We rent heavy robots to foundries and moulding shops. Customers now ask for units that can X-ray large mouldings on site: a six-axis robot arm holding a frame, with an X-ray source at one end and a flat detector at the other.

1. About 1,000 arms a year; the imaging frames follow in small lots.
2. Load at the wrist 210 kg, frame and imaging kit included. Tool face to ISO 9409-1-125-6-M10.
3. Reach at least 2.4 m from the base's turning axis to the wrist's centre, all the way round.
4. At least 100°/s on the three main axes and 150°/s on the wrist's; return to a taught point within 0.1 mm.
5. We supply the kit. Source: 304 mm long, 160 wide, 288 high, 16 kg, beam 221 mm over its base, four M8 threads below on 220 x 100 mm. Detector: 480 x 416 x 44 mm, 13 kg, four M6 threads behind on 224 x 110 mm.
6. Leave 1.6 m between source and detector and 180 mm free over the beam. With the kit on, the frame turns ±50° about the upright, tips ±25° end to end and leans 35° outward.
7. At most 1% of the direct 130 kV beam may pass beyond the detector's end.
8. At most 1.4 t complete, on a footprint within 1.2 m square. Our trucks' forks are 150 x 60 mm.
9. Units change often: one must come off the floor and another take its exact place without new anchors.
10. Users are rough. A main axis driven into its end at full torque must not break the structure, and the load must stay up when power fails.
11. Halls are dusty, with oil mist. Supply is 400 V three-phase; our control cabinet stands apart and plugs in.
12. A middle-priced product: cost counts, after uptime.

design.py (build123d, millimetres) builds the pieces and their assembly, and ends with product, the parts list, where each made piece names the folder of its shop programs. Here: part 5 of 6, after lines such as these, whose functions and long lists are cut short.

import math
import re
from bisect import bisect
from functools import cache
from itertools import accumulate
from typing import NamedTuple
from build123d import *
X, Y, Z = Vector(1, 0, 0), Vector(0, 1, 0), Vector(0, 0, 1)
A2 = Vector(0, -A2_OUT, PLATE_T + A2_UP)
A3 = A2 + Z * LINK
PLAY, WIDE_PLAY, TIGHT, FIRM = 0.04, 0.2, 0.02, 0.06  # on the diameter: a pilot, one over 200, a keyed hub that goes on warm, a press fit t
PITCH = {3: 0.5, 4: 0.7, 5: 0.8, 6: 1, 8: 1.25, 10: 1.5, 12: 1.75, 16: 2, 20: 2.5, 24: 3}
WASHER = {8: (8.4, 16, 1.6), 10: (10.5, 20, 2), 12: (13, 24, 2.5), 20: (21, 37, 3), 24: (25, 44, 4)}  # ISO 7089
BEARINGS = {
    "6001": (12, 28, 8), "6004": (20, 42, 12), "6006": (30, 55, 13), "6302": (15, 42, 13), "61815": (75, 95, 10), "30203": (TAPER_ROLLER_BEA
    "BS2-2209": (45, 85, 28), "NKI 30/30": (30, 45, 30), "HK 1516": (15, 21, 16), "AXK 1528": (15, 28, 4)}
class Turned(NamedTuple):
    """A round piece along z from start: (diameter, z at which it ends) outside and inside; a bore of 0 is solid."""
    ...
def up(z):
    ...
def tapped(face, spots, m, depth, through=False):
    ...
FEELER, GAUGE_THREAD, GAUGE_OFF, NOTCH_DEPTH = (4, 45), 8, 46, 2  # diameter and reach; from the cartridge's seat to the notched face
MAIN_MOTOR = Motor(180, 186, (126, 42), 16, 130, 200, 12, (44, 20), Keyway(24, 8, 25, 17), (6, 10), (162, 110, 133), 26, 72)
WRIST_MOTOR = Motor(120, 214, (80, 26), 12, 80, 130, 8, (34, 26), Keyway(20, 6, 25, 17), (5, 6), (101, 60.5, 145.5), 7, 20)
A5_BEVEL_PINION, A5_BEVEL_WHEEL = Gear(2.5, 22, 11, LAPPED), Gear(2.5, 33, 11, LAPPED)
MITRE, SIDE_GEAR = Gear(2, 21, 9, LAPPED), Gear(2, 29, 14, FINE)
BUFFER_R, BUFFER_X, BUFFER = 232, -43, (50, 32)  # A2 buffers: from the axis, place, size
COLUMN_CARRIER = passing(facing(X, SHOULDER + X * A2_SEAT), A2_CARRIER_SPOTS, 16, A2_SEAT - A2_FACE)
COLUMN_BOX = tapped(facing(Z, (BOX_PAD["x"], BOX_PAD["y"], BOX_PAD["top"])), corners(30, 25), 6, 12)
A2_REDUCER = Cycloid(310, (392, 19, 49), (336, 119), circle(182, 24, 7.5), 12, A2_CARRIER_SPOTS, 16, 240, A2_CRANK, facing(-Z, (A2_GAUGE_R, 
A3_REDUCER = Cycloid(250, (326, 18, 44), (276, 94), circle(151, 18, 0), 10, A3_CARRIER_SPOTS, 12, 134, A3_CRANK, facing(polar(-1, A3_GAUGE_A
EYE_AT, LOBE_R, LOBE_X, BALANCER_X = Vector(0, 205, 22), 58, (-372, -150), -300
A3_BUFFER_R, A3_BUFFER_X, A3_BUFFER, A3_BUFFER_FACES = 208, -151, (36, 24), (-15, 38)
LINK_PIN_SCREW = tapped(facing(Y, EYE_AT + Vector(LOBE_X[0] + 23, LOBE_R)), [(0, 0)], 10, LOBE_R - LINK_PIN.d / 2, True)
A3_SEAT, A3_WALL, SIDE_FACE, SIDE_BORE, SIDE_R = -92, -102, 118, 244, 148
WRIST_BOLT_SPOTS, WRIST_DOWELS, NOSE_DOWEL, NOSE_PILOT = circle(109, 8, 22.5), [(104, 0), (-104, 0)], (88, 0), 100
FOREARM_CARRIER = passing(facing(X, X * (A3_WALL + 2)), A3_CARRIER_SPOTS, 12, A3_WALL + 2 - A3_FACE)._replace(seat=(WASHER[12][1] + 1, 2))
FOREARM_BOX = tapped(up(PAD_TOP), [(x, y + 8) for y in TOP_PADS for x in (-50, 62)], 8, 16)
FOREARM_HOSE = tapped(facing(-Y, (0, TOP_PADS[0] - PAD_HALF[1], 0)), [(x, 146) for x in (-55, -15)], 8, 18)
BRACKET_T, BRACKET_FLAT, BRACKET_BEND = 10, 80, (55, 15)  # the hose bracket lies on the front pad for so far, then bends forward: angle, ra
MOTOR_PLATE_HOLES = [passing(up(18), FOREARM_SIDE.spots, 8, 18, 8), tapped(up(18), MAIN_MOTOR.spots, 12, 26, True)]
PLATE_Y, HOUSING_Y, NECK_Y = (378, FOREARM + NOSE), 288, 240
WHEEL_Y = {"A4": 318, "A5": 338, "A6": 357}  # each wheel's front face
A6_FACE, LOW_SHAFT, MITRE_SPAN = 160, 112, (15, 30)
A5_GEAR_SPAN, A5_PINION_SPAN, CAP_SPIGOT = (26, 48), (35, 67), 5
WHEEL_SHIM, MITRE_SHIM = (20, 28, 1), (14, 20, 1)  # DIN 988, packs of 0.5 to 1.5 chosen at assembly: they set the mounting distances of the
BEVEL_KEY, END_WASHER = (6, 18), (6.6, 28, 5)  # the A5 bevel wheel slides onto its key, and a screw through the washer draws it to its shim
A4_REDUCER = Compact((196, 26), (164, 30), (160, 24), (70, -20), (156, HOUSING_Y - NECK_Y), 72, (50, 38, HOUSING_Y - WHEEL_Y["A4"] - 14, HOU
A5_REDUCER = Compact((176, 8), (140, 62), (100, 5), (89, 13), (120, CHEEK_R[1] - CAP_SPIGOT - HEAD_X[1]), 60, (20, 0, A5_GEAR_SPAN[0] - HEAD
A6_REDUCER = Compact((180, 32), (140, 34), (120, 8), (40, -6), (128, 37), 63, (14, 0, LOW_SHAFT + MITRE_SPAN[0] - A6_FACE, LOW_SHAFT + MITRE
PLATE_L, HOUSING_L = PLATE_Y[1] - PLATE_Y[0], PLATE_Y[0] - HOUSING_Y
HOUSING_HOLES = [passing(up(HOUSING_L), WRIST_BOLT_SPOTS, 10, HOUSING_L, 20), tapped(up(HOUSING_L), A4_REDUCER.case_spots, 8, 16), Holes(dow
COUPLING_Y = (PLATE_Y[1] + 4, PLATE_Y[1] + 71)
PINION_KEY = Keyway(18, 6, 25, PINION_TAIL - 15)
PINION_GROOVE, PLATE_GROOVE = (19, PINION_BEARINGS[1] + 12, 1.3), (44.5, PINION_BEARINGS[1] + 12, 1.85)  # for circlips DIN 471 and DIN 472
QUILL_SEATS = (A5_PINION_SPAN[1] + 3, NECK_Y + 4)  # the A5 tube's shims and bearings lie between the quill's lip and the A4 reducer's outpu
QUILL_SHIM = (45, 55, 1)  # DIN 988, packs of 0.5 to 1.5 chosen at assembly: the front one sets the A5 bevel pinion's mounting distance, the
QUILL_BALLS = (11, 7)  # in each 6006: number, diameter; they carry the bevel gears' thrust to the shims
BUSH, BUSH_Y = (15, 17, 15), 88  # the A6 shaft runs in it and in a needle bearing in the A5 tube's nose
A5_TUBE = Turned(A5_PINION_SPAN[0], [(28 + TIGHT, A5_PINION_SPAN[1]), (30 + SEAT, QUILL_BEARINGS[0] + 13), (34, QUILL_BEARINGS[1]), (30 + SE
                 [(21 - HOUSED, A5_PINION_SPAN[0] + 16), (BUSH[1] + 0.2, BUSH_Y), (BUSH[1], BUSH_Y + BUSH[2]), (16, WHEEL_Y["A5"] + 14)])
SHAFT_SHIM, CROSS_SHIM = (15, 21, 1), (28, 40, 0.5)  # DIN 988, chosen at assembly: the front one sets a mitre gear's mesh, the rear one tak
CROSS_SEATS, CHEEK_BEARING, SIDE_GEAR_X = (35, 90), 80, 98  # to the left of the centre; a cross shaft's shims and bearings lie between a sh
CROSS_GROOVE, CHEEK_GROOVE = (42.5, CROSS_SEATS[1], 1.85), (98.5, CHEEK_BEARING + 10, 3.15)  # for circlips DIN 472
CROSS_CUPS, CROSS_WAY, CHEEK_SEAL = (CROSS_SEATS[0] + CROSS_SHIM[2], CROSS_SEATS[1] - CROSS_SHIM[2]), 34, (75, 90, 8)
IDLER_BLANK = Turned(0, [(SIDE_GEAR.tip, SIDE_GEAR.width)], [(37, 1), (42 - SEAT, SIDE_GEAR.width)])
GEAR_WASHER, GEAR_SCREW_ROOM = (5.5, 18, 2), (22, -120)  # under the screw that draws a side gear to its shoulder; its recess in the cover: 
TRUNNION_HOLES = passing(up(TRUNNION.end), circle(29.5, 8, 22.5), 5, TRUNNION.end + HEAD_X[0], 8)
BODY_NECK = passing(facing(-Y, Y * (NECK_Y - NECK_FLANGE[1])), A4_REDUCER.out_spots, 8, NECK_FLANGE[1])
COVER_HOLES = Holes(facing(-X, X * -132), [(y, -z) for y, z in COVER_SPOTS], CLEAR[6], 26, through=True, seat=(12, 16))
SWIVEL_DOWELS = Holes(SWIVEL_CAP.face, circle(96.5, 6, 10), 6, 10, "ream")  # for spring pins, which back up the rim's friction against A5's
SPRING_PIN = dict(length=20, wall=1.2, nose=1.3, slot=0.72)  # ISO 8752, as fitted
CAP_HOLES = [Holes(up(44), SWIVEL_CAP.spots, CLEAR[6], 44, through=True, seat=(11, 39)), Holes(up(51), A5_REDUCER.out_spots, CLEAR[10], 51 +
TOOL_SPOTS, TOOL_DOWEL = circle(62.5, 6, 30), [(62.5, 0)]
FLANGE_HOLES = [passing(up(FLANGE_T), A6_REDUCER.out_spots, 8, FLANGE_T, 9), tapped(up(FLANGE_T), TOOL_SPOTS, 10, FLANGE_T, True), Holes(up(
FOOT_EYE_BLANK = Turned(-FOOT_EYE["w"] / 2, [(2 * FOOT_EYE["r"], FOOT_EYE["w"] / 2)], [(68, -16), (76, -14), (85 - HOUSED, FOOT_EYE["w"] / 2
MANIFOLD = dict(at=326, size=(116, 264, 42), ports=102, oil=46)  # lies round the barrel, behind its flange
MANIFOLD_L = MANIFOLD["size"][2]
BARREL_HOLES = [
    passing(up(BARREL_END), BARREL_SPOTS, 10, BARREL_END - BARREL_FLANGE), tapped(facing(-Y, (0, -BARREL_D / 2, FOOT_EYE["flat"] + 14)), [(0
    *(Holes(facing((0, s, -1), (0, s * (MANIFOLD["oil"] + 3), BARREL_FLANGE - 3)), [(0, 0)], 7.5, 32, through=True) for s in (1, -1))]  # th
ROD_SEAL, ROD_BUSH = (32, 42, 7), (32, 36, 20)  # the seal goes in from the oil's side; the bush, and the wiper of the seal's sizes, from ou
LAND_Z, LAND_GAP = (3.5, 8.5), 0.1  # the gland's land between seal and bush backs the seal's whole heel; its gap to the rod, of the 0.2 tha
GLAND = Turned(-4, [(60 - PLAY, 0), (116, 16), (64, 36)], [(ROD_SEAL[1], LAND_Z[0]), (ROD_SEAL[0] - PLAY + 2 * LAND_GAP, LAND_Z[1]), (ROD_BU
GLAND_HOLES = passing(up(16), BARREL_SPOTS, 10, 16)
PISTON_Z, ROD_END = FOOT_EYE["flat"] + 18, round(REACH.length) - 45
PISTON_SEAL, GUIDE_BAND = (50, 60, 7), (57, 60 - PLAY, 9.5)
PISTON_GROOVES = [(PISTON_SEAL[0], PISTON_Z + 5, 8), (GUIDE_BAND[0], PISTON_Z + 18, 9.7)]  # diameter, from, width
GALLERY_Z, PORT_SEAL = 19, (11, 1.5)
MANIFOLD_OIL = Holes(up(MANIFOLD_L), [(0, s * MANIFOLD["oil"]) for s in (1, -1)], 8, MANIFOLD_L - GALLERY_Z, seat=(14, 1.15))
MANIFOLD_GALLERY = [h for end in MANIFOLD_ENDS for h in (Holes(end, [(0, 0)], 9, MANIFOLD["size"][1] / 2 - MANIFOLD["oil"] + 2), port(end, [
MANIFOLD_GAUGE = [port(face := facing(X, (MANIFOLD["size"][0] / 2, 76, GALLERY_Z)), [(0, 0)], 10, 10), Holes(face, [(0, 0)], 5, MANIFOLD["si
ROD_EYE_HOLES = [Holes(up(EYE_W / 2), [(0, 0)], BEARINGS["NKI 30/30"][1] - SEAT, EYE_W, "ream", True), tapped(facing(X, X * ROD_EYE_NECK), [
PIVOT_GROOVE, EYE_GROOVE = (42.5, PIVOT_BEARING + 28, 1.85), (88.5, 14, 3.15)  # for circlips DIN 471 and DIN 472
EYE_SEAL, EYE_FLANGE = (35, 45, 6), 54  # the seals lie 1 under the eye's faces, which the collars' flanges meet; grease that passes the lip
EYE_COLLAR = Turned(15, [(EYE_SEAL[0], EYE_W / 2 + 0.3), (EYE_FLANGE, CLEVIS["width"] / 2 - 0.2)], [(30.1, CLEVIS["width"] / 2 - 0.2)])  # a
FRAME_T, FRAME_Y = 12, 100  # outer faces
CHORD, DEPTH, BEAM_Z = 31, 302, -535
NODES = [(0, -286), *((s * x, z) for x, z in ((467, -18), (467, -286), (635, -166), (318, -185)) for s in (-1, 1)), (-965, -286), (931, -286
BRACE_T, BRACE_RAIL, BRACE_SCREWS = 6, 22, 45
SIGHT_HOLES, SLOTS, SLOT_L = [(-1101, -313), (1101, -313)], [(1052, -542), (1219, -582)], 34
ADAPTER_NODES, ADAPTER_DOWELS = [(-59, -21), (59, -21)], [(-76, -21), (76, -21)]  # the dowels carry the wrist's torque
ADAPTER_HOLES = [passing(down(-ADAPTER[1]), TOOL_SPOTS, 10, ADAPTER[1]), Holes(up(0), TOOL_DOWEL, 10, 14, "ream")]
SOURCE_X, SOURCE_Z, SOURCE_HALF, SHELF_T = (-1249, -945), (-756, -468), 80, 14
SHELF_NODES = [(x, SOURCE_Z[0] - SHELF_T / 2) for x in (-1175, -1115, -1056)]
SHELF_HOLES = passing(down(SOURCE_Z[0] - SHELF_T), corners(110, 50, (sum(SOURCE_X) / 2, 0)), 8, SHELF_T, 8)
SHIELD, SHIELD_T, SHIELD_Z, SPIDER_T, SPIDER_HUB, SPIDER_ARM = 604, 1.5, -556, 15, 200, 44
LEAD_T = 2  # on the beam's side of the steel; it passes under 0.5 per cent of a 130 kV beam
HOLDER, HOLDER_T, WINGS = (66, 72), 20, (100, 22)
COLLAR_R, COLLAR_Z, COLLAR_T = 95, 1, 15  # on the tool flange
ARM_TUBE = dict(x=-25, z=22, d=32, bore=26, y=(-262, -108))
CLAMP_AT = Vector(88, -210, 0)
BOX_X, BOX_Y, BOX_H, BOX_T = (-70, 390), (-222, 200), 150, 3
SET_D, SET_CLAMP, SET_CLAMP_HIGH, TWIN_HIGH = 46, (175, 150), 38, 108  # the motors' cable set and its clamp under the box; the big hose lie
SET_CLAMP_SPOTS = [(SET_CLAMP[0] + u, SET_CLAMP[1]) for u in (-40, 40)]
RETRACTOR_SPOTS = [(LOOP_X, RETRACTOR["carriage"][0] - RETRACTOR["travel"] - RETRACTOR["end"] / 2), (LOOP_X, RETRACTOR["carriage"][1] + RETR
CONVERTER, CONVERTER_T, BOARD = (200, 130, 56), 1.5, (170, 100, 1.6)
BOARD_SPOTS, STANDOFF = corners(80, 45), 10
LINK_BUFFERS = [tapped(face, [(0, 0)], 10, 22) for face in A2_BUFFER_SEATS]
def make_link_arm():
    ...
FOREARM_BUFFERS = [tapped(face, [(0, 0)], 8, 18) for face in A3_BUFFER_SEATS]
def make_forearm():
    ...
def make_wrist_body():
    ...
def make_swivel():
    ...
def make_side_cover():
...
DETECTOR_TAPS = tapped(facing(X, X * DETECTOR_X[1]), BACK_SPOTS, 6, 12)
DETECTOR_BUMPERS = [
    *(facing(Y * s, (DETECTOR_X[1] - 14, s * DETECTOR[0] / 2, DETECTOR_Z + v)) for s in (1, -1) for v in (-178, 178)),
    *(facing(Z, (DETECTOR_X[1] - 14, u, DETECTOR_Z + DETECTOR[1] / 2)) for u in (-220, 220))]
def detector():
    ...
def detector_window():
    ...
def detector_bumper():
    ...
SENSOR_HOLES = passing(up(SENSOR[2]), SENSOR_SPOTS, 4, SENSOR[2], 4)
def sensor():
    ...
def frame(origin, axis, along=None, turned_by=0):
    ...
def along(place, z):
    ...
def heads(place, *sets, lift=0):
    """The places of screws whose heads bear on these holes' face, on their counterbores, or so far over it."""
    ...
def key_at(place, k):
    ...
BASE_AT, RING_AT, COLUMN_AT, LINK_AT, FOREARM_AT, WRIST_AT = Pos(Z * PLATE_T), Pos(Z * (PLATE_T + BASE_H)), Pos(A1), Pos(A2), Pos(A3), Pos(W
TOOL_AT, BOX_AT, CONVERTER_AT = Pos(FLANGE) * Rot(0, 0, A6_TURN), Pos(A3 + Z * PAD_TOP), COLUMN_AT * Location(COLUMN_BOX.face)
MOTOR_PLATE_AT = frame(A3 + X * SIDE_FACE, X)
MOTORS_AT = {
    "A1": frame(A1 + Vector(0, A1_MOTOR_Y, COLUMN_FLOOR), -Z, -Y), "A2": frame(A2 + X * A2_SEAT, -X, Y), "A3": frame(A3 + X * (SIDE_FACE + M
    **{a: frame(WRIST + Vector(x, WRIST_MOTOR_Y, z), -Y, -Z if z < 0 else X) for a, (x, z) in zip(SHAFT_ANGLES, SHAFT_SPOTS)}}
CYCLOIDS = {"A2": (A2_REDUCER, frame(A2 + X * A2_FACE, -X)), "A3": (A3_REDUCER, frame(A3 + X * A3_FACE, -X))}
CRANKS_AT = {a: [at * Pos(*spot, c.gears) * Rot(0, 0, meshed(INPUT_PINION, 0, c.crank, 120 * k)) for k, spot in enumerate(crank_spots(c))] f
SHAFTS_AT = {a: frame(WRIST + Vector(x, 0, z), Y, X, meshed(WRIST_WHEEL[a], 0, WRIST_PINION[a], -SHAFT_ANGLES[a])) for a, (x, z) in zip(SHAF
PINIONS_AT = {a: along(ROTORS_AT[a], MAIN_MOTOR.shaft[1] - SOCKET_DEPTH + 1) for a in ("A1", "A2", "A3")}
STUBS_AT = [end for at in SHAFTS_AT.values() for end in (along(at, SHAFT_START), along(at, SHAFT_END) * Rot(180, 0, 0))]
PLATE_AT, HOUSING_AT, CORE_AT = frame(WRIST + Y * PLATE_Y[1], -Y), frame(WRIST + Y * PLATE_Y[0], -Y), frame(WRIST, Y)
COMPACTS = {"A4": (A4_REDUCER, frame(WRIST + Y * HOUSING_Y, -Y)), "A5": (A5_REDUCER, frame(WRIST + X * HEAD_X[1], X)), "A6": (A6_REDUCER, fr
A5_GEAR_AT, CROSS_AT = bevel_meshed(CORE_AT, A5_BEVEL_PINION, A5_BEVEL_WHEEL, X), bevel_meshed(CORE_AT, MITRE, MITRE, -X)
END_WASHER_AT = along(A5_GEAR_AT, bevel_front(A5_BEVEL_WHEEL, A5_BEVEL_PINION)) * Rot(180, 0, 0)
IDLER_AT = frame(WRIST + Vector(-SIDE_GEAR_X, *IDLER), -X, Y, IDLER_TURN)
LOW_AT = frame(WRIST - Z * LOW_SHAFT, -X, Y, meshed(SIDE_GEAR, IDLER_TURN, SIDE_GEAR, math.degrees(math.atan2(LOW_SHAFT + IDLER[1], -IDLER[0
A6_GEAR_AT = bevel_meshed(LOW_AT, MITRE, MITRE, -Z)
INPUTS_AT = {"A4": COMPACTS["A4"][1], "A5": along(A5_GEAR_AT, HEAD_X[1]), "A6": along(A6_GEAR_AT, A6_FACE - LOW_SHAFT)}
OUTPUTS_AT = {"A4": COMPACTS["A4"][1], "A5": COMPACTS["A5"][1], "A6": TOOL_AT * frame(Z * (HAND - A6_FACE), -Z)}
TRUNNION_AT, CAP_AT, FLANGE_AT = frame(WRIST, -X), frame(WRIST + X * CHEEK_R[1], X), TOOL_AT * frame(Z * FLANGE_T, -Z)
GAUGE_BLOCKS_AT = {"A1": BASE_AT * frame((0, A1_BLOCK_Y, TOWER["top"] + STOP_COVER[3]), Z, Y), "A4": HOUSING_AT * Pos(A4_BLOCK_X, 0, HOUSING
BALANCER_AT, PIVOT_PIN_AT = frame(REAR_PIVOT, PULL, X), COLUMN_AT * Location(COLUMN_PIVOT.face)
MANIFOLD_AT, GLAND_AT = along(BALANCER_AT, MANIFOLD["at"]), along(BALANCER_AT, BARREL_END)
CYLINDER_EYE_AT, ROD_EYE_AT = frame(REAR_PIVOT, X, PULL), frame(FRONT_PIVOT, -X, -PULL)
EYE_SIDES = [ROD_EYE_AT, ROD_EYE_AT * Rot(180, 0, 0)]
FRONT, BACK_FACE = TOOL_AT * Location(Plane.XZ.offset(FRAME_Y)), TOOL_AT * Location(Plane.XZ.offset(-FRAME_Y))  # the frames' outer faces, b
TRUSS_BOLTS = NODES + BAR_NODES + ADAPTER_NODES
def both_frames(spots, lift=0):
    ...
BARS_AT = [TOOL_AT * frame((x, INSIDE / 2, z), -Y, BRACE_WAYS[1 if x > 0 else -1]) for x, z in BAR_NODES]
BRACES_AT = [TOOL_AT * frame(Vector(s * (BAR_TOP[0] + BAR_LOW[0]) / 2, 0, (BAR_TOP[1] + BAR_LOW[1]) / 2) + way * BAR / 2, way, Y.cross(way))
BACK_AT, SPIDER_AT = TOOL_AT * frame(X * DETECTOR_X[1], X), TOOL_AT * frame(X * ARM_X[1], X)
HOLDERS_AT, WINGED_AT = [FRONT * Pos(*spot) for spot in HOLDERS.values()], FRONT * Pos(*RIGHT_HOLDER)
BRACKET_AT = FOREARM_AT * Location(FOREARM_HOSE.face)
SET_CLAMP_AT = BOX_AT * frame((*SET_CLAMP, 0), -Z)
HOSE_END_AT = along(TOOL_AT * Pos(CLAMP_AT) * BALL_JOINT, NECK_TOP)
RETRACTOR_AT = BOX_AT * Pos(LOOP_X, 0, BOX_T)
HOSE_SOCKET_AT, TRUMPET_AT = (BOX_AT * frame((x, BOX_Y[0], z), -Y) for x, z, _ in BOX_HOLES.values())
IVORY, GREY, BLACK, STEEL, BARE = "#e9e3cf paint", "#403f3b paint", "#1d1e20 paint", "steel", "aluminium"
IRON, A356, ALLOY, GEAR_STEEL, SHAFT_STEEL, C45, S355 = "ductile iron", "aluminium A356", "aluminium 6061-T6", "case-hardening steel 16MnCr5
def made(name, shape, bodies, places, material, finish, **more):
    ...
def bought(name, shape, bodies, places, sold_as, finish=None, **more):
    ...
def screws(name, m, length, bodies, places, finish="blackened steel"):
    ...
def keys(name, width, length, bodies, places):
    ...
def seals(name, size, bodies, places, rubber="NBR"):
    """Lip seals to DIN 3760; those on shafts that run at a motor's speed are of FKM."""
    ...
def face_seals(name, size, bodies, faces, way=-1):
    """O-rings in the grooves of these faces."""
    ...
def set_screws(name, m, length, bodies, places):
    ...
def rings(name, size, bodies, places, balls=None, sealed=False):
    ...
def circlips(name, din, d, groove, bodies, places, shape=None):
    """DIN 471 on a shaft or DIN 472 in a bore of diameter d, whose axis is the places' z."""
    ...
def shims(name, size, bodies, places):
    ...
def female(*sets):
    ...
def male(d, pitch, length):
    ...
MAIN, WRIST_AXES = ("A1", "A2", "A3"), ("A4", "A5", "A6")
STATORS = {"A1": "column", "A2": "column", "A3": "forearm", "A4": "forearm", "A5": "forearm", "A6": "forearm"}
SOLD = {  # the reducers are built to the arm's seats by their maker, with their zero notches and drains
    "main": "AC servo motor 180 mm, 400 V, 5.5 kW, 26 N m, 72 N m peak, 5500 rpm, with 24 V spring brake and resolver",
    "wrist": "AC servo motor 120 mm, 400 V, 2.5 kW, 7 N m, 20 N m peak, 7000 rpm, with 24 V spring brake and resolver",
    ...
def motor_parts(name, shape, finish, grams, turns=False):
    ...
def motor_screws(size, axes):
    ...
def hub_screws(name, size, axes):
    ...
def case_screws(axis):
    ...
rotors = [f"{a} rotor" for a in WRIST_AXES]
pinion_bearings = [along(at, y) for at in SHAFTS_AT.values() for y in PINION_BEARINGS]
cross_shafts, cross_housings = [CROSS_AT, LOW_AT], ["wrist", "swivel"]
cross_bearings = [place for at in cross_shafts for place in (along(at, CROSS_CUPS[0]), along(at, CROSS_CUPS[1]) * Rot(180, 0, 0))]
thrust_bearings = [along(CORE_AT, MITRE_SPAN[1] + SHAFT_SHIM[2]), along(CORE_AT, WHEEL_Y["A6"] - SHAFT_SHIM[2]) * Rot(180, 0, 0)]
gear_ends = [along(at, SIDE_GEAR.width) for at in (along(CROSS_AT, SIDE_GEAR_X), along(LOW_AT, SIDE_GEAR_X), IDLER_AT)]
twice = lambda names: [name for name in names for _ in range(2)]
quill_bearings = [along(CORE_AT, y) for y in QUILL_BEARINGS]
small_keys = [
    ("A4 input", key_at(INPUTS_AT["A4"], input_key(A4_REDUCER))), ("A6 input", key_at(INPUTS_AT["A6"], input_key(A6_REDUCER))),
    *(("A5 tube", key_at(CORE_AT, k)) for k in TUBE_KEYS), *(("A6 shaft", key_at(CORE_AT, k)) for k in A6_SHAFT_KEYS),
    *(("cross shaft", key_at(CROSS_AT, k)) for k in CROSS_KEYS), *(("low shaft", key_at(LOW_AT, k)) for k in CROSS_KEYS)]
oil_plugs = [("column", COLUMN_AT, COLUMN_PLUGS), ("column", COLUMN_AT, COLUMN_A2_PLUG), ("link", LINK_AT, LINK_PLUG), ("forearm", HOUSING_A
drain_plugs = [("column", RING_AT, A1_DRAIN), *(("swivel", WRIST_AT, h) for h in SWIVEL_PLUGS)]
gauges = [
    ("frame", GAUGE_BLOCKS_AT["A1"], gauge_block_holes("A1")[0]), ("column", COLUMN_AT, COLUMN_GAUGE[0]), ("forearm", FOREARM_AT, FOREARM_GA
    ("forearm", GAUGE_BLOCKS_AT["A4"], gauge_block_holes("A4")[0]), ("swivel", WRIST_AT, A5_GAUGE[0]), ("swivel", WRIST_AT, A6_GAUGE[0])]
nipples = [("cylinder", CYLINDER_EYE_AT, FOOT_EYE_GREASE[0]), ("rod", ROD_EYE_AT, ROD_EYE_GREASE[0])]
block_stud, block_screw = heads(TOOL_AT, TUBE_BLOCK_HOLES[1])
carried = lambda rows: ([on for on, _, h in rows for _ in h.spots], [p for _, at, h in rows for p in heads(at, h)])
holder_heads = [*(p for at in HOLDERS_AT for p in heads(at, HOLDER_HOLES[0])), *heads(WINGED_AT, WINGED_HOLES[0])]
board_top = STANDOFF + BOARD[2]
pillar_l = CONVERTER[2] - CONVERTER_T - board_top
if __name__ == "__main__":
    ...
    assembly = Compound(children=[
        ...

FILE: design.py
        *screws("Main motor screw", 12, 30, [STATORS[a] for a in MAIN for _ in range(4)], motor_screws(MAIN_MOTOR, MAIN)),  # Main motor screw
        *hub_screws("Main hub screw", MAIN_MOTOR, MAIN),  # Main hub screw
        *keys("Pinion key", 8, 25, [f"{a} rotor" for a in MAIN], [key_at(at, MAIN_MOTOR.socket) for at in PINIONS_AT.values()]),  # Pinion key
        *made("A1 pinion", make_a1_pinion(), "A1 rotor", PINIONS_AT["A1"], GEAR_STEEL, STEEL),  # A1 pinion
        *made("A2 pinion", make_a2_pinion(), "A2 rotor", PINIONS_AT["A2"], GEAR_STEEL, STEEL),  # A2 pinion
        *made("A3 pinion", make_a3_pinion(), "A3 rotor", PINIONS_AT["A3"], GEAR_STEEL, STEEL),  # A3 pinion
        *made("Converter box", make_converter_box(), "column", CONVERTER_AT, "steel DC01", BLACK),  # Converter box
        *screws("Converter box screw", 6, 10, "column", heads(COLUMN_AT, COLUMN_BOX, lift=CONVERTER_T)),  # Converter box screw
        *bought("Standoff", ring(3, CLINCH_D, STANDOFF), "column", [CONVERTER_AT * Pos(*spot) for spot in BOARD_SPOTS], f"STANDOFF M3x{STANDOFF}"),  # Standoff
        *made("Converter board", make_converter_board(), "column", along(CONVERTER_AT, STANDOFF), "FR4", "green"),  # Converter board
        *bought("Pillar", pillar(pillar_l), "column", [CONVERTER_AT * Pos(*spot, board_top) for spot in BOARD_SPOTS], "hexagon standoff M3 x 43, male and female", "brass", threads=male(3, 0.5, 6) + female(tapped(up(pillar_l), [(0, 0)], 3, 10))),  # Pillar
        *bought("Cable entry", cable_entry(), "column", CONVERTER_AT, "cable entry grommet for 7 cables of 7 mm", "black rubber", material="rubber EPDM"),  # Cable entry
        *made("Converter lid", make_converter_lid(), "column", along(CONVERTER_AT, CONVERTER[2]) * Rot(180, 0, 0), "steel DC01", BLACK),  # Converter lid
        *screws("Converter lid screw", 3, 8, "column", [CONVERTER_AT * Pos(*spot, CONVERTER[2]) for spot in BOARD_SPOTS]),  # Converter lid screw
        *bought("A2 reducer carrier", cycloid_carrier(A2_REDUCER), "column", CYCLOIDS["A2"][1], SOLD["A2"], STEEL, grams=46000, threads=female(carrier_taps(A2_REDUCER))),  # A2 reducer carrier
        *bought("A2 reducer case", cycloid_case(A2_REDUCER), "link", CYCLOIDS["A2"][1], SOLD["A2"], IVORY, grams=16000),  # A2 reducer case
        *bought("A2 reducer crank", crank(A2_REDUCER), [f"A2 crank {k}" for k in (1, 2, 3)], CRANKS_AT["A2"], SOLD["A2"], STEEL, grams=1700),  # A2 reducer crank
        *screws("A2 carrier screw", 16, 50, "column", heads(COLUMN_AT, COLUMN_CARRIER)),  # A2 carrier screw
        *screws("A2 case screw", 12, 55, "link", case_screws("A2"), IVORY),  # A2 case screw
        *face_seals("A2 O-ring", case_seal(A2_REDUCER), "link", [along(CYCLOIDS["A2"][1], A2_REDUCER.flange[2])]),  # A2 O-ring
        *face_seals("A2 carrier O-ring", (A2_REDUCER.seal, 2.5), "column", [CYCLOIDS["A2"][1]], 1),  # A2 carrier O-ring
        *made("Link arm", make_link_arm(), "link", LINK_AT, IRON, IVORY),  # Link arm
        *bought("A2 buffer", buffer(*BUFFER, 10, 18), "link", heads(LINK_AT, *LINK_BUFFERS), "polyurethane stop buffer 50 x 32, stud M10", "white plastic", material="TPU", threads=male(10, 1.5, 18)),  # A2 buffer
        *made("Pivot pin", make_pivot_pin(), "column", PIVOT_PIN_AT, SHAFT_STEEL, STEEL),  # Pivot pin
        *rings("Pivot bearing inner", "BS2-2209", "column", along(CYLINDER_EYE_AT, FOOT_EYE_BLANK.inside[1][1])),  # Pivot bearing inner
        *rings("Pivot bearing outer", "BS2-2209", "cylinder", along(CYLINDER_EYE_AT, FOOT_EYE_BLANK.inside[1][1])),  # Pivot bearing outer
        *circlips("Pivot circlip", 471, 45, PIVOT_GROOVE, "column", [PIVOT_PIN_AT], pivot_circlip()),  # Pivot circlip
        *circlips("Eye circlip", 472, 85, EYE_GROOVE, "cylinder", [CYLINDER_EYE_AT]),  # Eye circlip
        *made("Cylinder eye", make_cylinder_eye(), "cylinder", CYLINDER_EYE_AT, S355, BLACK),  # Cylinder eye
        *made("Barrel", make_barrel(), "cylinder", BALANCER_AT, S355, BLACK),  # Barrel
        *bought("Breather", breather(), "cylinder", heads(BALANCER_AT, BARREL_HOLES[1]), "sintered breather filter M5", "brass", threads=male(5, PITCH[5], 4.5)),  # Breather
        *made("Piston rod", make_piston_rod(), "rod", BALANCER_AT, SHAFT_STEEL, "chrome", threads=[{"male": True, "d": 24, "pitch": 3, "from": [0, 0, ROD_END], "to": [0, 0, ROD_END - 24]}]),  # Piston rod
        *bought("Piston seal", piston_seal(), "rod", along(BALANCER_AT, PISTON_GROOVES[0][1]), "hydraulic piston seal 60 x 50 x 7, polyurethane u-cup, 400 bar", "blue rubber", material="TPU"),  # Piston seal
        *bought("Guide band", circlip(*GUIDE_BAND), "rod", along(BALANCER_AT, PISTON_GROOVES[1][1]), "piston guide ring 60 x 57 x 9.5, split", "#8a5a2b plastic", material="PTFE", flexible=True),  # Guide band
        *face_seals("Barrel seal", (63, 3), "cylinder", [GLAND_AT]),  # Barrel seal
        *made("Gland", make_gland(), "cylinder", GLAND_AT, S355, BLACK),  # Gland
        *made("Manifold", make_manifold(), "cylinder", MANIFOLD_AT, S355, BLACK),  # Manifold
        *face_seals("Port seal", PORT_SEAL, "cylinder", [MANIFOLD_AT * Pos(*spot, MANIFOLD_L) for spot in MANIFOLD_OIL.spots]),  # Port seal
        *bought("Rod seal", lip_seal(ROD_SEAL[0] - 1, *ROD_SEAL[1:]), "cylinder", along(GLAND_AT, LAND_Z[0]) * Rot(180, 0, 0), "hydraulic rod seal 32 x 42 x 7, polyurethane u-cup, 400 bar", "blue rubber", material="TPU"),  # Rod seal
        *bought("Rod bush", ring(*ROD_BUSH), "cylinder", along(GLAND_AT, LAND_Z[1]), "wrapped composite bush 32 x 36 x 20", STEEL),  # Rod bush
        *bought("Rod wiper", lip_seal(ROD_SEAL[0] - 1, *ROD_SEAL[1:]), "cylinder", along(GLAND_AT, GLAND.inside[-2][1]), "rod wiper seal 32 x 42 x 7, polyurethane in a steel case", "blue rubber", material="TPU"),  # Rod wiper
        *screws("Gland screw", 10, 55, "cylinder", heads(GLAND_AT, GLAND_HOLES)),  # Gland screw
        *bought("Accumulator", accumulator(), "cylinder", [MANIFOLD_AT * Pos(0, s * MANIFOLD["ports"]) for s in (1, -1)], "diaphragm accumulator 0.75 l, 250 bar", BLACK, grams=4600, threads=[{"male": True, "d": 18, "pitch": 1.5, "from": [0, 0, 0], "to": [0, 0, 12]}]),  # Accumulator
        *bought("Pressure gauge", revolved([*shank(10, 8), (8, 0), (8, 10), (31.5, 10), (31.5, 36), (29, 36), (29, 34), (0, 34)]), "cylinder", heads(MANIFOLD_AT, MANIFOLD_GAUGE[0]), "back-entry pressure gauge 63 mm, 250 bar, M10 x 1", "stainless steel", grams=200, threads=male(10, 1, 8)),  # Pressure gauge
        *bought("Filling valve", revolved([*shank(10, 8), (9, 0), (9, 8), (7, 8), (7, 16), (10, 16), (10, 28), (0, 28)]), "cylinder", heads(MANIFOLD_AT, MANIFOLD_GALLERY[3]), "filling coupling M10 x 1 with cap, 400 bar", "zinc steel", threads=male(10, 1, 8)),  # Filling valve
        *bought("Rupture plug", plug(10, 8, 14, 3, 5), "cylinder", heads(MANIFOLD_AT, MANIFOLD_GALLERY[1]), "rupture disc plug M10 x 1, 250 bar", "zinc steel", threads=male(10, 1, 8)),  # Rupture plug
        *made("Rod eye", make_rod_eye(), "rod", ROD_EYE_AT, C45, "blackened steel", threads=female(ROD_EYE_HOLES[1])),  # Rod eye
        *set_screws("Rod eye screw", 6, 10, "rod", heads(ROD_EYE_AT, ROD_EYE_HOLES[2])),  # Rod eye screw
        *rings("Eye bearing outer", "NKI 30/30", "rod", along(ROD_EYE_AT, -EYE_COLLAR.start)),  # Eye bearing outer
        *rings("Eye bearing inner", "NKI 30/30", "link", along(ROD_EYE_AT, -EYE_COLLAR.start)),  # Eye bearing inner
        *seals("Eye seal", EYE_SEAL, "rod", [along(at, EYE_COLLAR.start) for at in EYE_SIDES]),  # Eye seal
        *made("Eye collar", make_eye_collar(), "link", EYE_SIDES, SHAFT_STEEL, STEEL),  # Eye collar
        *bought("Grease nipple", grease_nipple(), *carried(nipples), "grease nipple DIN71412 A M6", "zinc steel", threads=male(6, PITCH[6], 5.5)),  # Grease nipple
        *made("Eye pin", make_eye_pin(), "link", frame(A2 + EYE_AT + X * LOBE_X[0], X), SHAFT_STEEL, STEEL),  # Eye pin

        *set_screws("Eye pin screw", 10, 45, "link", heads(LINK_AT, LINK_PIN_SCREW)),  # Eye pin screw
        *bought("A3 reducer carrier", cycloid_carrier(A3_REDUCER), "forearm", CYCLOIDS["A3"][1], SOLD["A3"], STEEL, grams=25000, threads=female(carrier_taps(A3_REDUCER))),  # A3 reducer carrier
        *bought("A3 reducer case", cycloid_case(A3_REDUCER), "link", CYCLOIDS["A3"][1], SOLD["A3"], IVORY, grams=10000),  # A3 reducer case
        *bought("A3 reducer crank", crank(A3_REDUCER), [f"A3 crank {k}" for k in (1, 2, 3)], CRANKS_AT["A3"], SOLD["A3"], STEEL, grams=1500),  # A3 reducer crank
        *screws("A3 case screw", 10, 45, "link", case_screws("A3"), IVORY),  # A3 case screw
        *bought("A3 carrier washer", ring(*WASHER[12]), "forearm", heads(FOREARM_AT, FOREARM_CARRIER), "ISO7089 M12", "zinc steel"),  # A3 carrier washer
        *screws("A3 carrier screw", 12, 50, "forearm", heads(FOREARM_AT, FOREARM_CARRIER, lift=WASHER[12][2])),  # A3 carrier screw
        *face_seals("A3 O-ring", case_seal(A3_REDUCER), "link", [along(CYCLOIDS["A3"][1], A3_REDUCER.flange[2])]),  # A3 O-ring
        *face_seals("A3 carrier O-ring", (A3_REDUCER.seal, 2.5), "forearm", [CYCLOIDS["A3"][1]], 1),  # A3 carrier O-ring
        *made("Forearm", make_forearm(), "forearm", FOREARM_AT, A356, IVORY),  # Forearm
        *bought("A3 buffer", buffer(*A3_BUFFER, 8, 14), "forearm", heads(FOREARM_AT, *FOREARM_BUFFERS), "polyurethane stop buffer 36 x 24, stud M8", "white plastic", material="TPU", threads=male(8, 1.25, 14)),  # A3 buffer
        *seals("A3 pinion seal", (30, 47, 7), "forearm", frame(A3 + X * (A3_SEAT - 16), -X), "FKM"),  # A3 pinion seal
        *rings("A3 bearing outer", "6006", "forearm", frame(A3 + X * A3_SEAT, -X), sealed=True),  # A3 bearing outer
        *rings("A3 bearing inner", "6006", "A3 rotor", frame(A3 + X * A3_SEAT, -X), sealed=True),  # A3 bearing inner
        *made("Motor plate", make_motor_plate(), "forearm", MOTOR_PLATE_AT, ALLOY, IVORY),  # Motor plate
        *screws("Motor plate screw", 8, 25, "forearm", heads(MOTOR_PLATE_AT, MOTOR_PLATE_HOLES[0])),  # Motor plate screw
        *motor_parts("Wrist motor case", motor_case, BLACK, 3300),  # Wrist motor case
        *motor_parts("Wrist motor stator", motor_stator, "copper", 4000),  # Wrist motor stator
        *motor_parts("Wrist motor brake", motor_brake, "blackened steel", 900),  # Wrist motor brake
        *motor_parts("Wrist motor resolver", motor_resolver, "brass", 250),  # Wrist motor resolver
        *motor_parts("Wrist motor rotor", motor_rotor, STEEL, 2900, True),  # Wrist motor rotor
        *face_seals("Wrist motor O-ring", motor_seal(WRIST_MOTOR), "forearm", [MOTORS_AT[a] for a in WRIST_AXES]),  # Wrist motor O-ring
        *screws("Wrist motor screw", 8, 25, "forearm", motor_screws(WRIST_MOTOR, WRIST_AXES)),  # Wrist motor screw
        *hub_screws("Wrist hub screw", WRIST_MOTOR, WRIST_AXES),  # Wrist hub screw
        *made("Wrist shaft", make_wrist_shaft(), rotors, SHAFTS_AT.values(), S355, STEEL),  # Wrist shaft
        *made("Shaft stub", make_shaft_stub(), twice(rotors), STUBS_AT, S355, STEEL),  # Shaft stub
        *made("Coupling", make_coupling(), rotors, [along(at, COUPLING_Y[0]) for at in SHAFTS_AT.values()], C45, STEEL),  # Coupling
        *keys("Shaft key", 6, 25, rotors + twice(rotors), [*(key_at(at, PINION_KEY) for at in SHAFTS_AT.values()), *(key_at(at, WRIST_MOTOR.socket) for at in STUBS_AT)]),  # Shaft key
        *made("A4 pinion", make_a4_pinion(), "A4 rotor", SHAFTS_AT["A4"], GEAR_STEEL, STEEL),  # A4 pinion
        *made("A5 pinion", make_a5_pinion(), "A5 rotor", SHAFTS_AT["A5"], GEAR_STEEL, STEEL),  # A5 pinion
        *made("A6 pinion", make_a6_pinion(), "A6 rotor", SHAFTS_AT["A6"], GEAR_STEEL, STEEL),  # A6 pinion
        *made("Bearing plate", make_bearing_plate(), "forearm", PLATE_AT, ALLOY, IVORY),  # Bearing plate
        *rings("Pinion bearing outer", "6004", "forearm", pinion_bearings),  # Pinion bearing outer
        *rings("Pinion bearing inner", "6004", twice(rotors), pinion_bearings),  # Pinion bearing inner
        *made("Bearing spacer", make_bearing_spacer(), rotors, SHAFTS_AT.values(), C45, STEEL),  # Bearing spacer
        *circlips("Pinion circlip", 471, 20, PINION_GROOVE, rotors, SHAFTS_AT.values()),  # Pinion circlip
        *circlips("Plate circlip", 472, 42, PLATE_GROOVE, "forearm", SHAFTS_AT.values()),  # Plate circlip
        *seals("Pinion seal", (20, 42, 7), "forearm", [along(at, PLATE_Y[1] - 0.5) * Rot(180, 0, 0) for at in SHAFTS_AT.values()], "FKM"),  # Pinion seal
        *bought("Wrist dowel", dowel(8, 24), "forearm", [PLATE_AT * Pos(*spot, z - 12) for spot, z in ((NOSE_DOWEL, 0), (WRIST_DOWELS[0], PLATE_L))], "ISO2338 8x24"),  # Wrist dowel
        *bought("Diamond pin", diamond_pin(8, 24), "forearm", PLATE_AT * Pos(*WRIST_DOWELS[1], PLATE_L - 12), "diamond dowel pin 8 m6 x 24, head g6, hardened steel", STEEL),  # Diamond pin
        *made("Wrist housing", make_wrist_housing(), "forearm", HOUSING_AT, ALLOY, IVORY),  # Wrist housing
        *screws("Wrist bolt", 10, 160, "forearm", heads(HOUSING_AT, HOUSING_HOLES[0]), IVORY),  # Wrist bolt
        *made("A4 gauge block", make_a4_gauge_block(), "forearm", GAUGE_BLOCKS_AT["A4"], ALLOY, IVORY),  # A4 gauge block
        *screws("A4 block screw", 6, 65, "forearm", heads(GAUGE_BLOCKS_AT["A4"], gauge_block_holes("A4")[-1]), IVORY),  # A4 block screw
        *bought("A4 reducer case", compact_case(A4_REDUCER), "forearm", COMPACTS["A4"][1], SOLD["A4"], IVORY, grams=5500),  # A4 reducer case
        *bought("A4 reducer output", compact_output(A4_REDUCER), "wrist", OUTPUTS_AT["A4"], SOLD["A4"], IVORY, grams=5500, threads=female(output_taps(A4_REDUCER))),  # A4 reducer output
        *bought("A4 reducer input", compact_input(A4_REDUCER), "A4 input", INPUTS_AT["A4"], SOLD["A4"], STEEL, grams=700),  # A4 reducer input
        *screws("A4 case screw", 8, 40, "forearm", case_screws("A4"), IVORY),  # A4 case screw
        *face_seals("A4 O-ring", (A4_REDUCER.seal, 2), "forearm", [COMPACTS["A4"][1]], 1),  # A4 O-ring
        *face_seals("Neck O-ring", NECK_SEAL, "wrist", [along(OUTPUTS_AT["A4"], A4_REDUCER.output[1])]),  # Neck O-ring
        *made("A4 wheel", make_a4_wheel(), "A4 input", along(CORE_AT, WHEEL_Y["A4"]), GEAR_STEEL, STEEL),  # A4 wheel
        *made("A5 wheel", make_a5_wheel(), "A5 tube", along(CORE_AT, WHEEL_Y["A5"]), GEAR_STEEL, STEEL),  # A5 wheel
        *made("A6 wheel", make_a6_wheel(), "A6 shaft", along(CORE_AT, WHEEL_Y["A6"]), GEAR_STEEL, STEEL),  # A6 wheel
        *keys("Gear key", 5, 12, *zip(*small_keys)),  # Gear key
        *made("Wrist body", make_wrist_body(), "wrist", WRIST_AT, A356, IVORY),  # Wrist body
        *bought("Neck washer", ring(*WASHER[8]), "wrist", heads(WRIST_AT, BODY_NECK), "ISO7089 M8", IVORY),  # Neck washer
        *screws("Neck screw", 8, 25, "wrist", heads(WRIST_AT, BODY_NECK, lift=WASHER[8][2]), IVORY),  # Neck screw
        *made("Quill", make_quill(), "wrist", CORE_AT, C45, STEEL),  # Quill
        *rings("Quill bearing outer", "6006", "wrist", quill_bearings, QUILL_BALLS),  # Quill bearing outer
        *rings("Quill bearing inner", "6006", "A5 tube", quill_bearings, QUILL_BALLS),  # Quill bearing inner
        *shims("Quill shim", QUILL_SHIM, "wrist", [along(CORE_AT, y) for y in (QUILL_SEATS[0], QUILL_SEATS[1] - QUILL_SHIM[2])]),  # Quill shim
        *made("A5 tube", make_a5_tube(), "A5 tube", CORE_AT, SHAFT_STEEL, STEEL),  # A5 tube
        *bought("Shaft bush", ring(BUSH[0] + PLAY, *BUSH[1:]), "A5 tube", along(CORE_AT, BUSH_Y), "wrapped composite bush 15 x 17 x 15", STEEL),  # Shaft bush
        *bought("Needle bush", ring(BEARINGS["HK 1516"][0] + PLAY, *BEARINGS["HK 1516"][1:]), "A5 tube", along(CORE_AT, A5_TUBE.start), "drawn cup needle bush HK 1516, 15 x 21 x 16", STEEL),  # Needle bush
        *made("A6 shaft", make_a6_shaft(), "A6 shaft", CORE_AT, "hardened shaft steel", STEEL),  # A6 shaft
        *rings("Thrust bearing outer", "AXK 1528", "A5 tube", thrust_bearings),  # Thrust bearing outer
        *rings("Thrust bearing inner", "AXK 1528", "A6 shaft", thrust_bearings),  # Thrust bearing inner
        *shims("Shaft shim", SHAFT_SHIM, "A6 shaft", [along(at, -SHAFT_SHIM[2]) for at in thrust_bearings]),  # Shaft shim
        *rings("Tail bearing outer", "6001", "forearm", along(CORE_AT, PLATE_Y[0])),  # Tail bearing outer
        *rings("Tail bearing inner", "6001", "A6 shaft", along(CORE_AT, PLATE_Y[0])),  # Tail bearing inner
        *bought("A5 bevel pinion", bevel_gear(A5_BEVEL_PINION, A5_BEVEL_WHEEL, 28, 42, A5_PINION_SPAN[1]), "A5 tube", CORE_AT, "bevel gear m 2.5, 22 teeth, case-hardened and lapped", STEEL, material=GEAR_STEEL),  # A5 bevel pinion
        *bought("A5 bevel wheel", bevel_gear(A5_BEVEL_WHEEL, A5_BEVEL_PINION, 20, 44, A5_GEAR_SPAN[1], BEVEL_KEY[0]), "A5 input", A5_GEAR_AT, "bevel gear m 2.5, 33 teeth, case-hardened and lapped", STEEL, material=GEAR_STEEL),  # A5 bevel wheel
        *bought("Mitre gear", bevel_gear(MITRE, MITRE, 14, 27, MITRE_SPAN[1]), ["A6 shaft", "cross shaft", "low shaft", "A6 input"], [CORE_AT, CROSS_AT, LOW_AT, A6_GEAR_AT], "mitre gear m 2, 21 teeth, case-hardened and lapped", STEEL, material=GEAR_STEEL),  # Mitre gear
        *shims("Wheel shim", WHEEL_SHIM, "A5 input", along(A5_GEAR_AT, A5_GEAR_SPAN[1])),  # Wheel shim
        *keys("Bevel key", *BEVEL_KEY, "A5 input", key_at(INPUTS_AT["A5"], input_key(A5_REDUCER))),  # Bevel key
        *bought("End washer", ring(*END_WASHER), "A5 input", END_WASHER_AT, "shaft end washer 6.6 x 28 x 5, hardened steel", "blackened steel"),  # End washer
        *screws("End screw", A5_REDUCER.end_m, 20, "A5 input", along(END_WASHER_AT, END_WASHER[2])),  # End screw
        *shims("Mitre shim", MITRE_SHIM, "A6 input", along(A6_GEAR_AT, MITRE_SPAN[1])),  # Mitre shim
        *bought("A5 reducer case", compact_case(A5_REDUCER), "wrist", COMPACTS["A5"][1], SOLD["A5"], IVORY, grams=3500),  # A5 reducer case
        *bought("A5 reducer output", compact_output(A5_REDUCER), "swivel", OUTPUTS_AT["A5"], SOLD["A5"], STEEL, grams=4200, threads=female(output_taps(A5_REDUCER))),  # A5 reducer output
        *bought("A5 reducer input", compact_input(A5_REDUCER), "A5 input", INPUTS_AT["A5"], SOLD["A5"], STEEL, grams=240, threads=female(input_tap(A5_REDUCER))),  # A5 reducer input
        *screws("A5 case screw", 8, 20, "wrist", case_screws("A5")),  # A5 case screw
        *face_seals("A5 O-ring", (A5_REDUCER.seal, 2), "wrist", [COMPACTS["A5"][1]], 1),  # A5 O-ring
        *made("Trunnion", make_trunnion(), "wrist", TRUNNION_AT, C45, STEEL),  # Trunnion
        *screws("Trunnion screw", 5, 45, "wrist", heads(TRUNNION_AT, TRUNNION_HOLES)),  # Trunnion screw
        *rings("Cheek bearing inner", "61815", "wrist", along(TRUNNION_AT, CHEEK_BEARING)),  # Cheek bearing inner
        *rings("Cheek bearing outer", "61815", "swivel", along(TRUNNION_AT, CHEEK_BEARING)),  # Cheek bearing outer
        *circlips("Cheek circlip", 472, 95, CHEEK_GROOVE, "swivel", [TRUNNION_AT]),  # Cheek circlip
        *seals("Cheek seal", CHEEK_SEAL, "swivel", along(TRUNNION_AT, CHEEK_BEARING - CHEEK_SEAL[2] - 1)),  # Cheek seal
        *made("Swivel", make_swivel(), "swivel", WRIST_AT, A356, IVORY),  # Swivel
        *made("Cross shaft", make_cross_shaft(), ["cross shaft", "low shaft"], cross_shafts, SHAFT_STEEL, STEEL),  # Cross shaft
        *rings("Cross bearing outer", "30203", twice(cross_housings), cross_bearings),  # Cross bearing outer
        *rings("Cross bearing inner", "30203", twice(["cross shaft", "low shaft"]), cross_bearings),  # Cross bearing inner
        *shims("Cross shim", CROSS_SHIM, twice(cross_housings), [along(at, -CROSS_SHIM[2]) for at in cross_bearings]),  # Cross shim
        *circlips("Cross circlip", 472, 40, CROSS_GROOVE, cross_housings, cross_shafts),  # Cross circlip
        *made("Side gear", make_side_gear(), ["cross shaft", "low shaft"], [along(at, SIDE_GEAR_X) for at in cross_shafts], GEAR_STEEL, STEEL),  # Side gear
        *made("Idler gear", make_idler_gear(), "idler", IDLER_AT, GEAR_STEEL, STEEL),  # Idler gear
        *made("Idler pin", make_idler_pin(), "swivel", IDLER_AT, SHAFT_STEEL, STEEL),  # Idler pin
        *rings("Idler bearing inner", "6302", "swivel", along(IDLER_AT, IDLER_BLANK.inside[0][1])),  # Idler bearing inner
        *rings("Idler bearing outer", "6302", "idler", along(IDLER_AT, IDLER_BLANK.inside[0][1])),  # Idler bearing outer
        *bought("Gear washer", ring(*GEAR_WASHER), ["cross shaft", "low shaft", "swivel"], gear_ends, "large washer DIN440 M5, 5.5 x 18 x 2, steel", STEEL),  # Gear washer
        *screws("Gear screw", 5, 12, ["cross shaft", "low shaft", "swivel"], [along(at, GEAR_WASHER[2]) for at in gear_ends]),  # Gear screw
        *made("Side cover", make_side_cover(), "swivel", WRIST_AT, A356, IVORY),  # Side cover
        *screws("Side cover screw", 6, 20, "swivel", heads(WRIST_AT, COVER_HOLES), "zinc steel"),  # Side cover screw
        *made("Wrist cap", make_wrist_cap(), "swivel", CAP_AT, ALLOY, IVORY),  # Wrist cap
        *bought("Cap dowel", spring_pin(SWIVEL_DOWELS.d, **SPRING_PIN), "swivel", [at * Rot(0, 0, math.degrees(math.atan2(v, u))) for at, (u, v) in zip(heads(WRIST_AT, SWIVEL_DOWELS), SWIVEL_DOWELS.spots)], "slotted spring pin ISO 8752 6 x 20, heavy duty, 26.04 kN", STEEL, material="spring steel"),  # Cap dowel
        *screws("Cap rim screw", 6, 16, "swivel", heads(CAP_AT, CAP_HOLES[0])),  # Cap rim screw
        *screws("Cap screw", 10, 45, "swivel", heads(CAP_AT, CAP_HOLES[1]), IVORY),  # Cap screw
        *bought("A6 reducer case", compact_case(A6_REDUCER), "swivel", COMPACTS["A6"][1], SOLD["A6"], IVORY, grams=3700),  # A6 reducer case
        *bought("A6 reducer output", compact_output(A6_REDUCER), "tool", OUTPUTS_AT["A6"], SOLD["A6"], STEEL, grams=3200, threads=female(output_taps(A6_REDUCER))),  # A6 reducer output
        *bought("A6 reducer input", compact_input(A6_REDUCER), "A6 input", INPUTS_AT["A6"], SOLD["A6"], STEEL, grams=110),  # A6 reducer input
        *screws("A6 case screw", 6, 35, "swivel", case_screws("A6"), IVORY),  # A6 case screw
        *face_seals("A6 O-ring", (A6_REDUCER.seal, 2), "swivel", [COMPACTS["A6"][1]], 1),  # A6 O-ring
        *made("Tool flange", make_tool_flange(), "tool", FLANGE_AT, C45, STEEL),  # Tool flange
        *screws("Flange screw", 8, 20, "tool", heads(FLANGE_AT, FLANGE_HOLES[0])),  # Flange screw
        *bought("Oil plug", plug(18, 12, 23, 4, 8), *carried(oil_plugs), "screw plug DIN908 M18x1.5, steel, magnetic, with sealing ring", "zinc steel", threads=male(18, 1.5, 12)),  # Oil plug
        *bought("Drain plug", plug(10, 8, 14, 3, 5), *carried(drain_plugs), "screw plug DIN908 M10x1, steel, with sealing ring", IVORY, threads=male(10, 1, 8)),  # Drain plug
        *bought("Zero gauge", zero_gauge(), *carried(gauges), "zeroing cartridge M10 x 1 with feeler and cap", IVORY, threads=male(10, 1, GAUGE_THREAD)),  # Zero gauge
        *bought("Flange dowel", dowel(10, 24), "tool", TOOL_AT * Pos(*TOOL_DOWEL[0], -14), "ISO2338 10x24"),  # Flange dowel
        *made("Flange adapter", make_flange_adapter(), "tool", TOOL_AT, ALLOY, BARE),  # Flange adapter
        *screws("Adapter screw", 10, 55, "tool", heads(TOOL_AT, ADAPTER_HOLES[0])),  # Adapter screw
        *bought("Truss dowel", dowel(10, 28), "tool", both_frames(ADAPTER_DOWELS, -28), "ISO2338 10x28"),  # Truss dowel
        *made("Truss frame", make_truss_frame(), "tool", [along(FRONT, -FRAME_T), BACK_FACE], ALLOY, BARE),  # Truss frame
        *made("Spacer", make_spacer(), "tool", [BACK_FACE * Pos(x, z, FRAME_T) for x, z in NODES], ALLOY, BARE),  # Spacer
        *made("Brace bar", make_brace_bar(), "tool", BARS_AT, ALLOY, BARE),  # Brace bar
        *made("Cross brace", make_cross_brace(), "tool", BRACES_AT, ALLOY, BARE),  # Cross brace
        *screws("Brace screw", 6, 20, "tool", [at * Pos(*spot, BRACE_T) for at in BRACES_AT for spot in BRACE_SPOTS], "stainless steel"),  # Brace screw
        *bought("Truss washer", ring(*WASHER[10]), "tool", both_frames(TRUSS_BOLTS + SLOTS), "ISO7089 M10", "stainless steel"),  # Truss washer
        *bought("Truss bolt", hex_bolt(10, 35), "tool", both_frames(TRUSS_BOLTS, WASHER[10][2]), "ISO4017 M10x35", "stainless steel"),  # Truss bolt
        *bought("Slot bolt", hex_bolt(10, 25), "tool", both_frames(SLOTS, WASHER[10][2]), "ISO4017 M10x25", "stainless steel"),  # Slot bolt
        *made("Source shelf", make_source_shelf(), "tool", TOOL_AT, ALLOY, BARE),  # Source shelf
        *screws("Shelf screw", 6, 25, "tool", both_frames(SHELF_NODES), "stainless steel"),  # Shelf screw
        *bought("X-ray source", source(), "tool", TOOL_AT, SOLD["source"], "#c8281e paint", grams=15600, threads=female(SOURCE_TAPS)),  # X-ray source
        *bought("Source window", source_window(), "tool", TOOL_AT * frame((SOURCE_X[1], 0, BEAM_Z), X), SOLD["source"], "stainless steel", grams=240),  # Source window
        *bought("Source panel", source_panel(), "tool", TOOL_AT, SOLD["source"], BLACK, grams=70),  # Source panel
        *bought("Source plug", source_plug(), "tool", TOOL_AT * frame(SOURCE_PLUG, Y), SOLD["source"], "nickel", grams=90),  # Source plug
        *screws("Source screw", 8, 20, "tool", heads(TOOL_AT, SHELF_HOLES), "stainless steel"),  # Source screw
        *made("Detector arm", make_detector_arm(), "tool", [along(FRONT, -2 * FRAME_T), along(BACK_FACE, FRAME_T)], ALLOY, BLACK),  # Detector arm
        *made("Detector back", make_detector_back(), "tool", BACK_AT, ALLOY, BLACK),  # Detector back
        *screws("Back screw", 6, 25, "tool", heads(BACK_AT, BACK_HOLES[1])),  # Back screw
        *bought("Detector", detector(), "tool", TOOL_AT, SOLD["detector"], BARE, grams=12000, threads=female(DETECTOR_TAPS)),  # Detector
        *bought("Detector window", detector_window(), "tool", TOOL_AT, SOLD["detector"], "#232423 plastic", grams=700),  # Detector window
        *bought("Detector bumper", detector_bumper(), "tool", [TOOL_AT * Location(at) for at in DETECTOR_BUMPERS], "stick-on rubber bumper 14 x 7", "black rubber", material="rubber EPDM"),  # Detector bumper
        *screws("Detector screw", 6, 30, "tool", heads(BACK_AT, BACK_HOLES[0])),  # Detector screw
        *made("Shield spider", make_shield_spider(), "tool", SPIDER_AT, ALLOY, BARE),  # Shield spider
        *screws("Spider screw", 6, 20, "tool", heads(SPIDER_AT, SPIDER_HOLES[0])),  # Spider screw

        *bought("Lead sheet", plate(beam_stop_outline(), LEAD_T), "tool", along(SPIDER_AT, SPIDER_T), "radiation shielding lead sheet 2 mm, cut to size, painted", "#5b5d5c paint", material="lead", grams=8270),  # Lead sheet
        *made("Beam stop", make_beam_stop(), "tool", along(SPIDER_AT, SPIDER_T + LEAD_T), "mild steel S235", "#5b5d5c paint"),  # Beam stop
        *screws("Beam stop screw", 6, 16, "tool", heads(SPIDER_AT, SPIDER_HOLES[1], lift=LEAD_T + SHIELD_T), "stainless steel"),  # Beam stop screw
        *made("Sensor holder", make_sensor_holder(), "tool", HOLDERS_AT, "acetal (POM)", "#e8e2d0 plastic"),  # Sensor holder
        *made("Winged holder", make_winged_holder(), "tool", WINGED_AT, "acetal (POM)", "#e8e2d0 plastic"),  # Winged holder
        *bought("Holder sleeve", turned(LIMITER), "tool", holder_heads, "flanged and knurled compression limiter M6, 8 x 15", "zinc steel"),  # Holder sleeve
        *screws("Holder screw", 6, 25, "tool", [along(at, LIMITER.end) for at in holder_heads]),  # Holder screw
        *screws("Nest screw", 3, 8, "tool", heads(WINGED_AT, WINGED_HOLES[2])),  # Nest screw
        *bought("Motion sensor", sensor(), "tool", [along(at, HOLDER_T) for at in HOLDERS_AT], "three-axis acceleration sensor, 24 V 0.5 W", "#b9b6ab plastic", grams=60),  # Motion sensor
        *screws("Sensor screw", 4, 20, "tool", [p for at in HOLDERS_AT for p in heads(along(at, HOLDER_T), SENSOR_HOLES)]),  # Sensor screw
        *made("Flange collar", make_flange_collar(), "tool", along(TOOL_AT, COLLAR_Z), ALLOY, BARE),  # Flange collar
        *screws("Collar screw", 6, 40, "tool", heads(along(TOOL_AT, COLLAR_Z), COLLAR_HOLES[1]), "zinc steel"),  # Collar screw
        *made("Arm socket", make_arm_socket(), "tool", TOOL_AT, ALLOY, BARE),  # Arm socket
        *screws("Socket screw", 6, 45, "tool", heads(TOOL_AT, SOCKET_HOLES[1]), "zinc steel"),  # Socket screw
        *made("Hose arm", make_hose_arm(), "tool", TOOL_AT * frame((ARM_TUBE["x"], ARM_TUBE["y"][0], ARM_TUBE["z"]), Y), "stainless steel 304", "stainless steel"),  # Hose arm
        *made("Tube block", make_tube_block(), "tool", TOOL_AT, ALLOY, BARE),  # Tube block
        *bought("Hose holder", hose_holder(), "tool", TOOL_AT * Pos(CLAMP_AT), "ball-joint hose holder NW70", "black plastic", material="PA6", threads=female(HOLDER_TAPS)),  # Hose holder
        *screws("Tube block screw", 8, 90, "tool", block_screw, "zinc steel"),  # Tube block screw
        *bought("Tube block stud", turned(Turned(-130, [(8, 0)])), "tool", along(block_stud, 38), "ROD M8x130", "zinc steel"),  # Tube block stud
        *bought("Stud nut", nut(8, 13, 6.8), "tool", block_stud, "ISO4032 M8", "zinc steel"),  # Stud nut
        *bought("Ribbed hose end", ribbed_hose(), "tool", HOSE_END_AT, "corrugated conduit NW70, polyamide", "black plastic", material="PA6", grams=120),  # Ribbed hose end
        *bought("Hose clip", hose_clip(), "tool", [HOSE_END_AT * Location(end_frame(rib * END_LENGTH / END_STEPS)) for rib in (32, 42)], "worm-drive hose clip 70-90", "stainless steel", flexible=True),  # Hose clip
        *made("Hose box", make_hose_box(), "forearm", BOX_AT, "aluminium 5052-H32", "#2a2b2b paint"),  # Hose box
        *screws("Hose box screw", 8, 16, "forearm", heads(FOREARM_AT, FOREARM_BOX, lift=BOX_T)),  # Hose box screw
        *bought("Retractor rail", retractor_rail(), "forearm", RETRACTOR_AT, SOLD["retractor"], BARE, grams=450, threads=female(RETRACTOR_TAPS)),  # Retractor rail
        *bought("Retractor saddle", retractor_saddle(), "saddle", RETRACTOR_AT, SOLD["retractor"], "black plastic", grams=300),  # Retractor saddle
        *screws("Retractor screw", 6, 16, "forearm", [BOX_AT * frame((*spot, 0), -Z) for spot in RETRACTOR_SPOTS]),  # Retractor screw
        *made("Box bar", make_box_bar(), "forearm", [BOX_AT * frame((x, BOX_Y[0] + BOX_T, z), Y, Z) for x, z in BAR_SPOTS], ALLOY, BARE),  # Box bar
        *screws("Box bar screw", 6, 16, "forearm", [BOX_AT * frame((x, y, z), Y * s) for s, y in zip((-1, 1), BOX_Y) for x, z in BAR_SPOTS], "zinc steel"),  # Box bar screw
        *made("Hose box lid", make_hose_box_lid(), "forearm", along(BOX_AT, BOX_H) * Rot(180, 0, 0), "aluminium 5052-H32", "#2a2b2b paint"),  # Hose box lid
        *screws("Box lid screw", 6, 16, "forearm", [BOX_AT * Pos(*spot, BOX_H) for spot in LID_SPOTS]),  # Box lid screw
        *bought("Trumpet", trumpet(), "forearm", TRUMPET_AT, "hose trumpet NW70, snap-in", "black plastic", material="PA6"),  # Trumpet
        *bought("Hose socket", hose_socket(), "forearm", HOSE_SOCKET_AT, "hose end socket NW70, snap-in", "black plastic", material="PA6"),  # Hose socket
        *bought("Set clamp", hose_clamp(40, 6, (SET_D, SET_CLAMP_HIGH)), "forearm", SET_CLAMP_AT, "hose clamp NW36", "black plastic", material="PA6"),  # Set clamp
        *screws("Set clamp screw", 6, 25, "forearm", [BOX_AT * frame((*spot, -CLAMP_FOOT), -Z) for spot in SET_CLAMP_SPOTS]),  # Set clamp screw
        *bought("Set clamp nut", nut(6, 10, 5.2), "forearm", [BOX_AT * Pos(*spot, BOX_T) for spot in SET_CLAMP_SPOTS], "ISO4032 M6", "zinc steel"),  # Set clamp nut
        *made("Hose bracket", make_hose_bracket(), "forearm", BRACKET_AT, "mild steel S235", BLACK),  # Hose bracket
        *screws("Bracket screw", 8, 25, "forearm", heads(FOREARM_AT, FOREARM_HOSE, lift=BRACKET_T)),  # Bracket screw
